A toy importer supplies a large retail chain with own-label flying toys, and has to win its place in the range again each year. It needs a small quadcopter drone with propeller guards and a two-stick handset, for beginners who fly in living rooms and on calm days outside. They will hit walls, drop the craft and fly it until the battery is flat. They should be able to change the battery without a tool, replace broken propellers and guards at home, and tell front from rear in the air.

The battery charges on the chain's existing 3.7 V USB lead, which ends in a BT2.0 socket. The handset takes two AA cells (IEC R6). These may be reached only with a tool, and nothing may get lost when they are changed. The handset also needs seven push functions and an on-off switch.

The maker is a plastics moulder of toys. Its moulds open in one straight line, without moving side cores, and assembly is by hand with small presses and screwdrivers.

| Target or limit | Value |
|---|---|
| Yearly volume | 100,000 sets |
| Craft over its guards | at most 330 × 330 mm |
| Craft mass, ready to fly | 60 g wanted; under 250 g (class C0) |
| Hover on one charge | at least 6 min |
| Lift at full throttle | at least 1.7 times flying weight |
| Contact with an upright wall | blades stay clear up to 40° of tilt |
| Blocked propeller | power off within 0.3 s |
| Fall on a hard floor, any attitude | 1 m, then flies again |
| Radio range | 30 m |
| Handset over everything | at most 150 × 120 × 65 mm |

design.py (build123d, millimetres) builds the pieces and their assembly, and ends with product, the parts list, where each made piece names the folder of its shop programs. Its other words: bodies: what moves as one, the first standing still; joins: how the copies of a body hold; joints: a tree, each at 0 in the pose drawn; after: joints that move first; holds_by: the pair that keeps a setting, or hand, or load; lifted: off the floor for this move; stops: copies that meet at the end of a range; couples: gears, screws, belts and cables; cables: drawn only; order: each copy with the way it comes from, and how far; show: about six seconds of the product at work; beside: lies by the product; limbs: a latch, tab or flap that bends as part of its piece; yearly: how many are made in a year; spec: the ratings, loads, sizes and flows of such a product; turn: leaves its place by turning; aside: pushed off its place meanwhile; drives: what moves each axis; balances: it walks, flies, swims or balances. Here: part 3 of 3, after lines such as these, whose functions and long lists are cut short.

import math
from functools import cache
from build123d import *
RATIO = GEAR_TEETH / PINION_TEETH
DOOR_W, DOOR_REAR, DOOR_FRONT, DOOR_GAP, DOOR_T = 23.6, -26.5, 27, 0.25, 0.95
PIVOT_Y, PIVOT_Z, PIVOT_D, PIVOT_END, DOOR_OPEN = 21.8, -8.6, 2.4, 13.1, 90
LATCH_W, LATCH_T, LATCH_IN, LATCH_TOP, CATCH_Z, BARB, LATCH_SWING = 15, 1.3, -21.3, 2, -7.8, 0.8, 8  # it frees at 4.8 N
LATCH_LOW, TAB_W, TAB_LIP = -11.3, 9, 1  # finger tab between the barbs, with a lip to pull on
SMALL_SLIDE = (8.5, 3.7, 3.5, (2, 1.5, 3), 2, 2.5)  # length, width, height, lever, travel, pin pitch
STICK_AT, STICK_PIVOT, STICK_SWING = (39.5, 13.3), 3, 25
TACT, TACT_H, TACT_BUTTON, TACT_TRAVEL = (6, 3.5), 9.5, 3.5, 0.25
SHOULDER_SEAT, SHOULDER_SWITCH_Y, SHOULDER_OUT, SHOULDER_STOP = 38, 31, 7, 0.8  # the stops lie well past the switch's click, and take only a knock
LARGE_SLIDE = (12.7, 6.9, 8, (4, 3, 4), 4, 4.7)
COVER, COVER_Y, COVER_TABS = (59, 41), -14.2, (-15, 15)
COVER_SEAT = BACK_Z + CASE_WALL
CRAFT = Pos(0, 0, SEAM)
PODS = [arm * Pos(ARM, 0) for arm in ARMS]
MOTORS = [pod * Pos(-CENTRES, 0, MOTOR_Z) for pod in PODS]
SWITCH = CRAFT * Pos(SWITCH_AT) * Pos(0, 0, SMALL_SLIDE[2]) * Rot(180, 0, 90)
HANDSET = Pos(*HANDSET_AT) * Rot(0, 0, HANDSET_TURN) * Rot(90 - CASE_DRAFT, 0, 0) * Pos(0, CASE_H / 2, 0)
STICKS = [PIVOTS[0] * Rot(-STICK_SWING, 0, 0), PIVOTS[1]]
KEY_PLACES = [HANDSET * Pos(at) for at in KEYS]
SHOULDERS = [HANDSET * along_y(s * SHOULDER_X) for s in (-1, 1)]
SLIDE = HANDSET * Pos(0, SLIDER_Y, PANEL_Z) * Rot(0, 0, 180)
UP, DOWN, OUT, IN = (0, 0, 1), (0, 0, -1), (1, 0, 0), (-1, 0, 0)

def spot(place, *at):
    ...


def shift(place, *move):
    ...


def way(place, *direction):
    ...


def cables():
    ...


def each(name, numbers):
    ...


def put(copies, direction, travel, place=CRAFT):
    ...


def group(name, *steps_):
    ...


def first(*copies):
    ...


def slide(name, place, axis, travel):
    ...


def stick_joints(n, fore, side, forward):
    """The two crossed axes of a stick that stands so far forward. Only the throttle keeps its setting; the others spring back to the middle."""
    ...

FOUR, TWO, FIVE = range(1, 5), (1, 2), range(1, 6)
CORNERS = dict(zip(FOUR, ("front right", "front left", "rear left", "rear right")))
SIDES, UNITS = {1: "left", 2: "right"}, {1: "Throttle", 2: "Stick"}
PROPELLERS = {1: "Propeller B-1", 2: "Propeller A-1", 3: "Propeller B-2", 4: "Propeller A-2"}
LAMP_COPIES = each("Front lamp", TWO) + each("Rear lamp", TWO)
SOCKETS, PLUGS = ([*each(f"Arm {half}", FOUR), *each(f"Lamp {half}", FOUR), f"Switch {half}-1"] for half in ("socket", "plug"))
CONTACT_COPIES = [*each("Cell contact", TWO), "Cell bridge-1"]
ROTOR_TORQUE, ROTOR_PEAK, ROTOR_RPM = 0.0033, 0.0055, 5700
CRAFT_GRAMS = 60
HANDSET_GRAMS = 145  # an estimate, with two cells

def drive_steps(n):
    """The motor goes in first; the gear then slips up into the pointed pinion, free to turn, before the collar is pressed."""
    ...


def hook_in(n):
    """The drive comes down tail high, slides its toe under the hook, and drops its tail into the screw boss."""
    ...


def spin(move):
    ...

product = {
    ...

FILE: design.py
    "bodies": {
        "frame": ["Lower shell-1", "Upper shell-1"],
        **{f"{CORNERS[n]} rotor": [PROPELLERS[n], f"Propeller screw-{n}", f"Collar-{n}", f"Rotor shaft-{n}", f"Gear-{n}"] for n in FOUR},
        **{f"{CORNERS[n]} motor": [f"Motor shaft-{n}", f"Pinion-{n}"] for n in FOUR},
        "door": ["Battery door-1"],
        "power switch": ["Power switch lever-1"],
        "handset switch": ["Handset switch lever-1", "Slider-1"],
        **{f"{SIDES[n]} gimbal": [f"{UNITS[n]} gimbal-1"] for n in TWO},
        **{f"{SIDES[n]} stick": [f"{UNITS[n]} lever-1", f"Stick dome-{n}", f"Stick tip-{n}"] for n in TWO},
        **{f"{SIDES[n]} shoulder": [f"Shoulder switch button-{n}", f"Shoulder key-{n}"] for n in TWO},
        **{f"key {n}": [f"Key switch button-{n}", f"Face key-{n}"] for n in FIVE},
    },
    "joins": [
        *[[a, b, "press"] for n in FOUR for a, b in (
            (f"Bush-{n}", f"Carrier-{n}"), (f"Bush-{n + 4}", f"Carrier-{n}"), (f"Motor can-{n}", f"Carrier-{n}"), (f"Pinion-{n}", f"Motor shaft-{n}"),
            (f"Gear-{n}", f"Rotor shaft-{n}"), (f"Collar-{n}", f"Rotor shaft-{n}"))],
        *[[c, "Flight board-1", "solder"] for c in (*SOCKETS, "Barometer-1")],
        *[[c, "Lower shell-1", "glue"] for c in LAMP_COPIES],
        ["Barometer foam-1", "Board plate-1", "glue"],
        # the plugs hold by their contacts and friction locks, and pull out by hand
        *[[plug, socket, "press"] for plug, socket in zip(PLUGS, SOCKETS)], *[[f"{use} plug-1", f"{use} socket-1", "press"] for use in ("Battery", "Cell")],
        *[[c, "Handset board-1", "solder"] for c in ("Throttle unit-1", "Stick unit-1", *each("Key switch", FIVE), *each("Shoulder switch", TWO), "Handset switch-1", "Pilot lamp-1", "Cell socket-1")],
        *[[f"Stick dome-{n}", f"{UNITS[n]} lever-1", "press"] for n in TWO],  # keyed by the lever's flats, and captive under the case
        *[[f"Stick tip-{n}", f"Stick dome-{n}", "glue"] for n in TWO],
        *[[c, "Handset rear-1", "press"] for c in CONTACT_COPIES],
    ],
    "joints": [
        *[{"name": f"{CORNERS[n]} {part}", "type": "hinge", "on": "frame", "moves": f"{CORNERS[n]} {part}", "at": spot(places[n - 1], 0, 0, 0), "axis": UP}
          for part, places in (("rotor", PODS), ("motor", MOTORS)) for n in FOUR],
        {"name": "door", "type": "hinge", "on": "frame", "moves": "door", "at": spot(CRAFT, 0, PIVOT_Y, PIVOT_Z), "axis": OUT, "range": [0, DOOR_OPEN],
         "after": {"latch": LATCH_SWING}, "lifted": True, "holds_by": ["latch", "Lower shell-1"]},
        slide("power switch", SWITCH, OUT, SMALL_SLIDE[4]),
        slide("handset switch", SLIDE, OUT, LARGE_SLIDE[4]),
        *[slide(f"key {n}", KEY_PLACES[n - 1], DOWN, TACT_TRAVEL) for n in FIVE],
        *[slide(f"{SIDES[n]} shoulder", SHOULDERS[n - 1] * Pos(0, 0, SHOULDER_SEAT), DOWN, TACT_TRAVEL) for n in TWO],
        *stick_joints(1, "throttle", "yaw", STICK_SWING), *stick_joints(2, "pitch", "roll", 0),
    ],
    "limbs": [{"name": "latch", "of": "Battery door-1", "box": [[-LATCH_W / 2 - 0.5, DOOR_REAR - 2, LATCH_LOW - 1], [LATCH_W / 2 + 0.5, LATCH_IN - LATCH_T - 0.7, LATCH_TOP - LATCH_T - 0.2]],
               "at": spot(CRAFT, 0, LATCH_IN - 1.5 * LATCH_T - 1.15, LATCH_TOP - LATCH_T - 0.2), "axis": OUT, "range": [0, LATCH_SWING]}],
    "stops": [{"joint": "door", "at": end, "between": ["Battery door-1", "Board plate-1"]} for end in (0, DOOR_OPEN)],
    "couples": [{"follows": f"{CORNERS[n]} motor", "drive": f"{CORNERS[n]} rotor", "ratio": -RATIO, "between": [f"Pinion-{n}", f"Gear-{n}"]} for n in FOUR],
    "drives": [{"joint": f"{CORNERS[n]} rotor", "by": [f"Motor can-{n}", f"Motor shaft-{n}"],
                "rated": ROTOR_TORQUE, "peak": ROTOR_PEAK, "speed": 6 * ROTOR_RPM, "brake": False} for n in FOUR],
    "balances": True,
    "beside": ["Handset rear-1"],
    "cables": list(cables()),
    "order": [
        *[step for n in FOUR for step in drive_steps(n)],
        group("flight board", first("Flight board-1"), put(SOCKETS, UP, 6), put("Barometer-1", DOWN, 3)),
        first("Lower shell-1"), put(LAMP_COPIES, UP, 12), put(["Power switch-1", "Power switch lever-1"], UP, 20), put("Battery door-1", UP, 25),
        put("Board plate-1", UP, 15), put("Barometer foam-1", UP, 6), put("@flight board", UP, 20), put(each("Board screw", FOUR), UP, 12),
        *[hook_in(n) for n in FOUR], put(PLUGS, UP, 8),
        put("Upper shell-1", UP, 32), put(each("Shell screw", range(1, 13)), DOWN, 15), put(each("Front guard", TWO) + each("Rear guard", TWO), UP, 22),
        put(each("Guard screw", FOUR), UP, 14), put(list(PROPELLERS.values()), UP, 15), put(each("Propeller screw", FOUR), UP, 16),
        # the battery is plugged to the flying lead outside the craft, and both go in from below while the door is out of the way
        group("battery lead", first("Battery socket-1"), put("Battery plug-1", OUT, 6)),
        *[{**put(copies, DOWN, 14), "aside": {part: [0, 0, -30] for part in ("Battery door-1", "latch")}} for copies in ("@battery lead", "Battery-1")],
        *[group(f"shoulder {n}", first(f"Shoulder switch-{n}", f"Shoulder switch button-{n}"), put(f"Shoulder key-{n}", (0, 1, 0), 6, HANDSET)) for n in TWO],
        group("controls", first("Handset board-1"),
              *[put([f"Key switch-{n}", f"Key switch button-{n}"], UP, 5, HANDSET) for n in FIVE],
              *[put([f"{UNITS[n]} {part}-1" for part in ("unit", "gimbal", "lever")], UP, 8, HANDSET) for n in TWO], *[put(f"@shoulder {n}", UP, 8, HANDSET) for n in TWO],
              put(["Handset switch-1", "Handset switch lever-1"], UP, 8, HANDSET), put("Pilot lamp-1", UP, 8, HANDSET), put("Cell socket-1", DOWN, 5, HANDSET),
              put([*each("Face key", FIVE), "Slider-1"], UP, 12, HANDSET),
              *[put(f"Stick dome-{n}", UP, 16, STICKS[n - 1]) for n in TWO]),
        group("rear case", first("Handset rear-1"), put(CONTACT_COPIES, DOWN, 25, HANDSET)),  # the plug's leads are soldered to the tags on the bench
        group("handset", first("Handset front-1"), {"put": ["@controls"], "path": [shift(HANDSET, 0, 0, -5.5), shift(HANDSET, 0, -2, 0), shift(HANDSET, 0, 0, -30)]},
              put(each("Handset board screw", FOUR), DOWN, 10, HANDSET), put("Cell plug-1", DOWN, 6, HANDSET),
              put("Aerial stub-1", DOWN, 15, HANDSET), put("@rear case", DOWN, 20, HANDSET), put(each("Case screw", FOUR), DOWN, 28, HANDSET),
              put(each("Cell", TWO), DOWN, 20, HANDSET),
              {**put("Cell cover-1", (0, 1, -0.27), 8, HANDSET), "turn": {"at": spot(HANDSET, 0, COVER_Y - COVER[1] / 2, COVER_SEAT), "axis": way(HANDSET, *IN), "angle": 15}},
              put("Cover screw-1", DOWN, 10, HANDSET), *[put(f"Stick tip-{n}", UP, 8, STICKS[n - 1]) for n in TWO]),
        put("@handset", UP, 60),
    ],
    "show": [
        {"move": {"throttle": -2 * STICK_SWING}, "seconds": 0.6},  # throttle down pairs the two
        {"light": True, "seconds": 0.4},
        {"move": {**spin(1), "throttle": 0}, "seconds": 1.2},  # climb
        {"move": {**spin(2), "throttle": -STICK_SWING, "pitch": 20}, "seconds": 1.2, "steady": True},  # forward: the rear pair runs faster
        {"move": {**spin(3), "pitch": 0, "roll": 20}, "seconds": 1.2, "steady": True},  # to the right: the left pair
        {"move": {**spin(4), "roll": 0, "yaw": 20}, "seconds": 1.2, "steady": True},  # turn: one diagonal
        {"move": {**spin(5), "yaw": 0, "throttle": 0}, "seconds": 1, "steady": True},
    ],
    "spec": {"grams": CRAFT_GRAMS + HANDSET_GRAMS, "volts": 3.7},
}
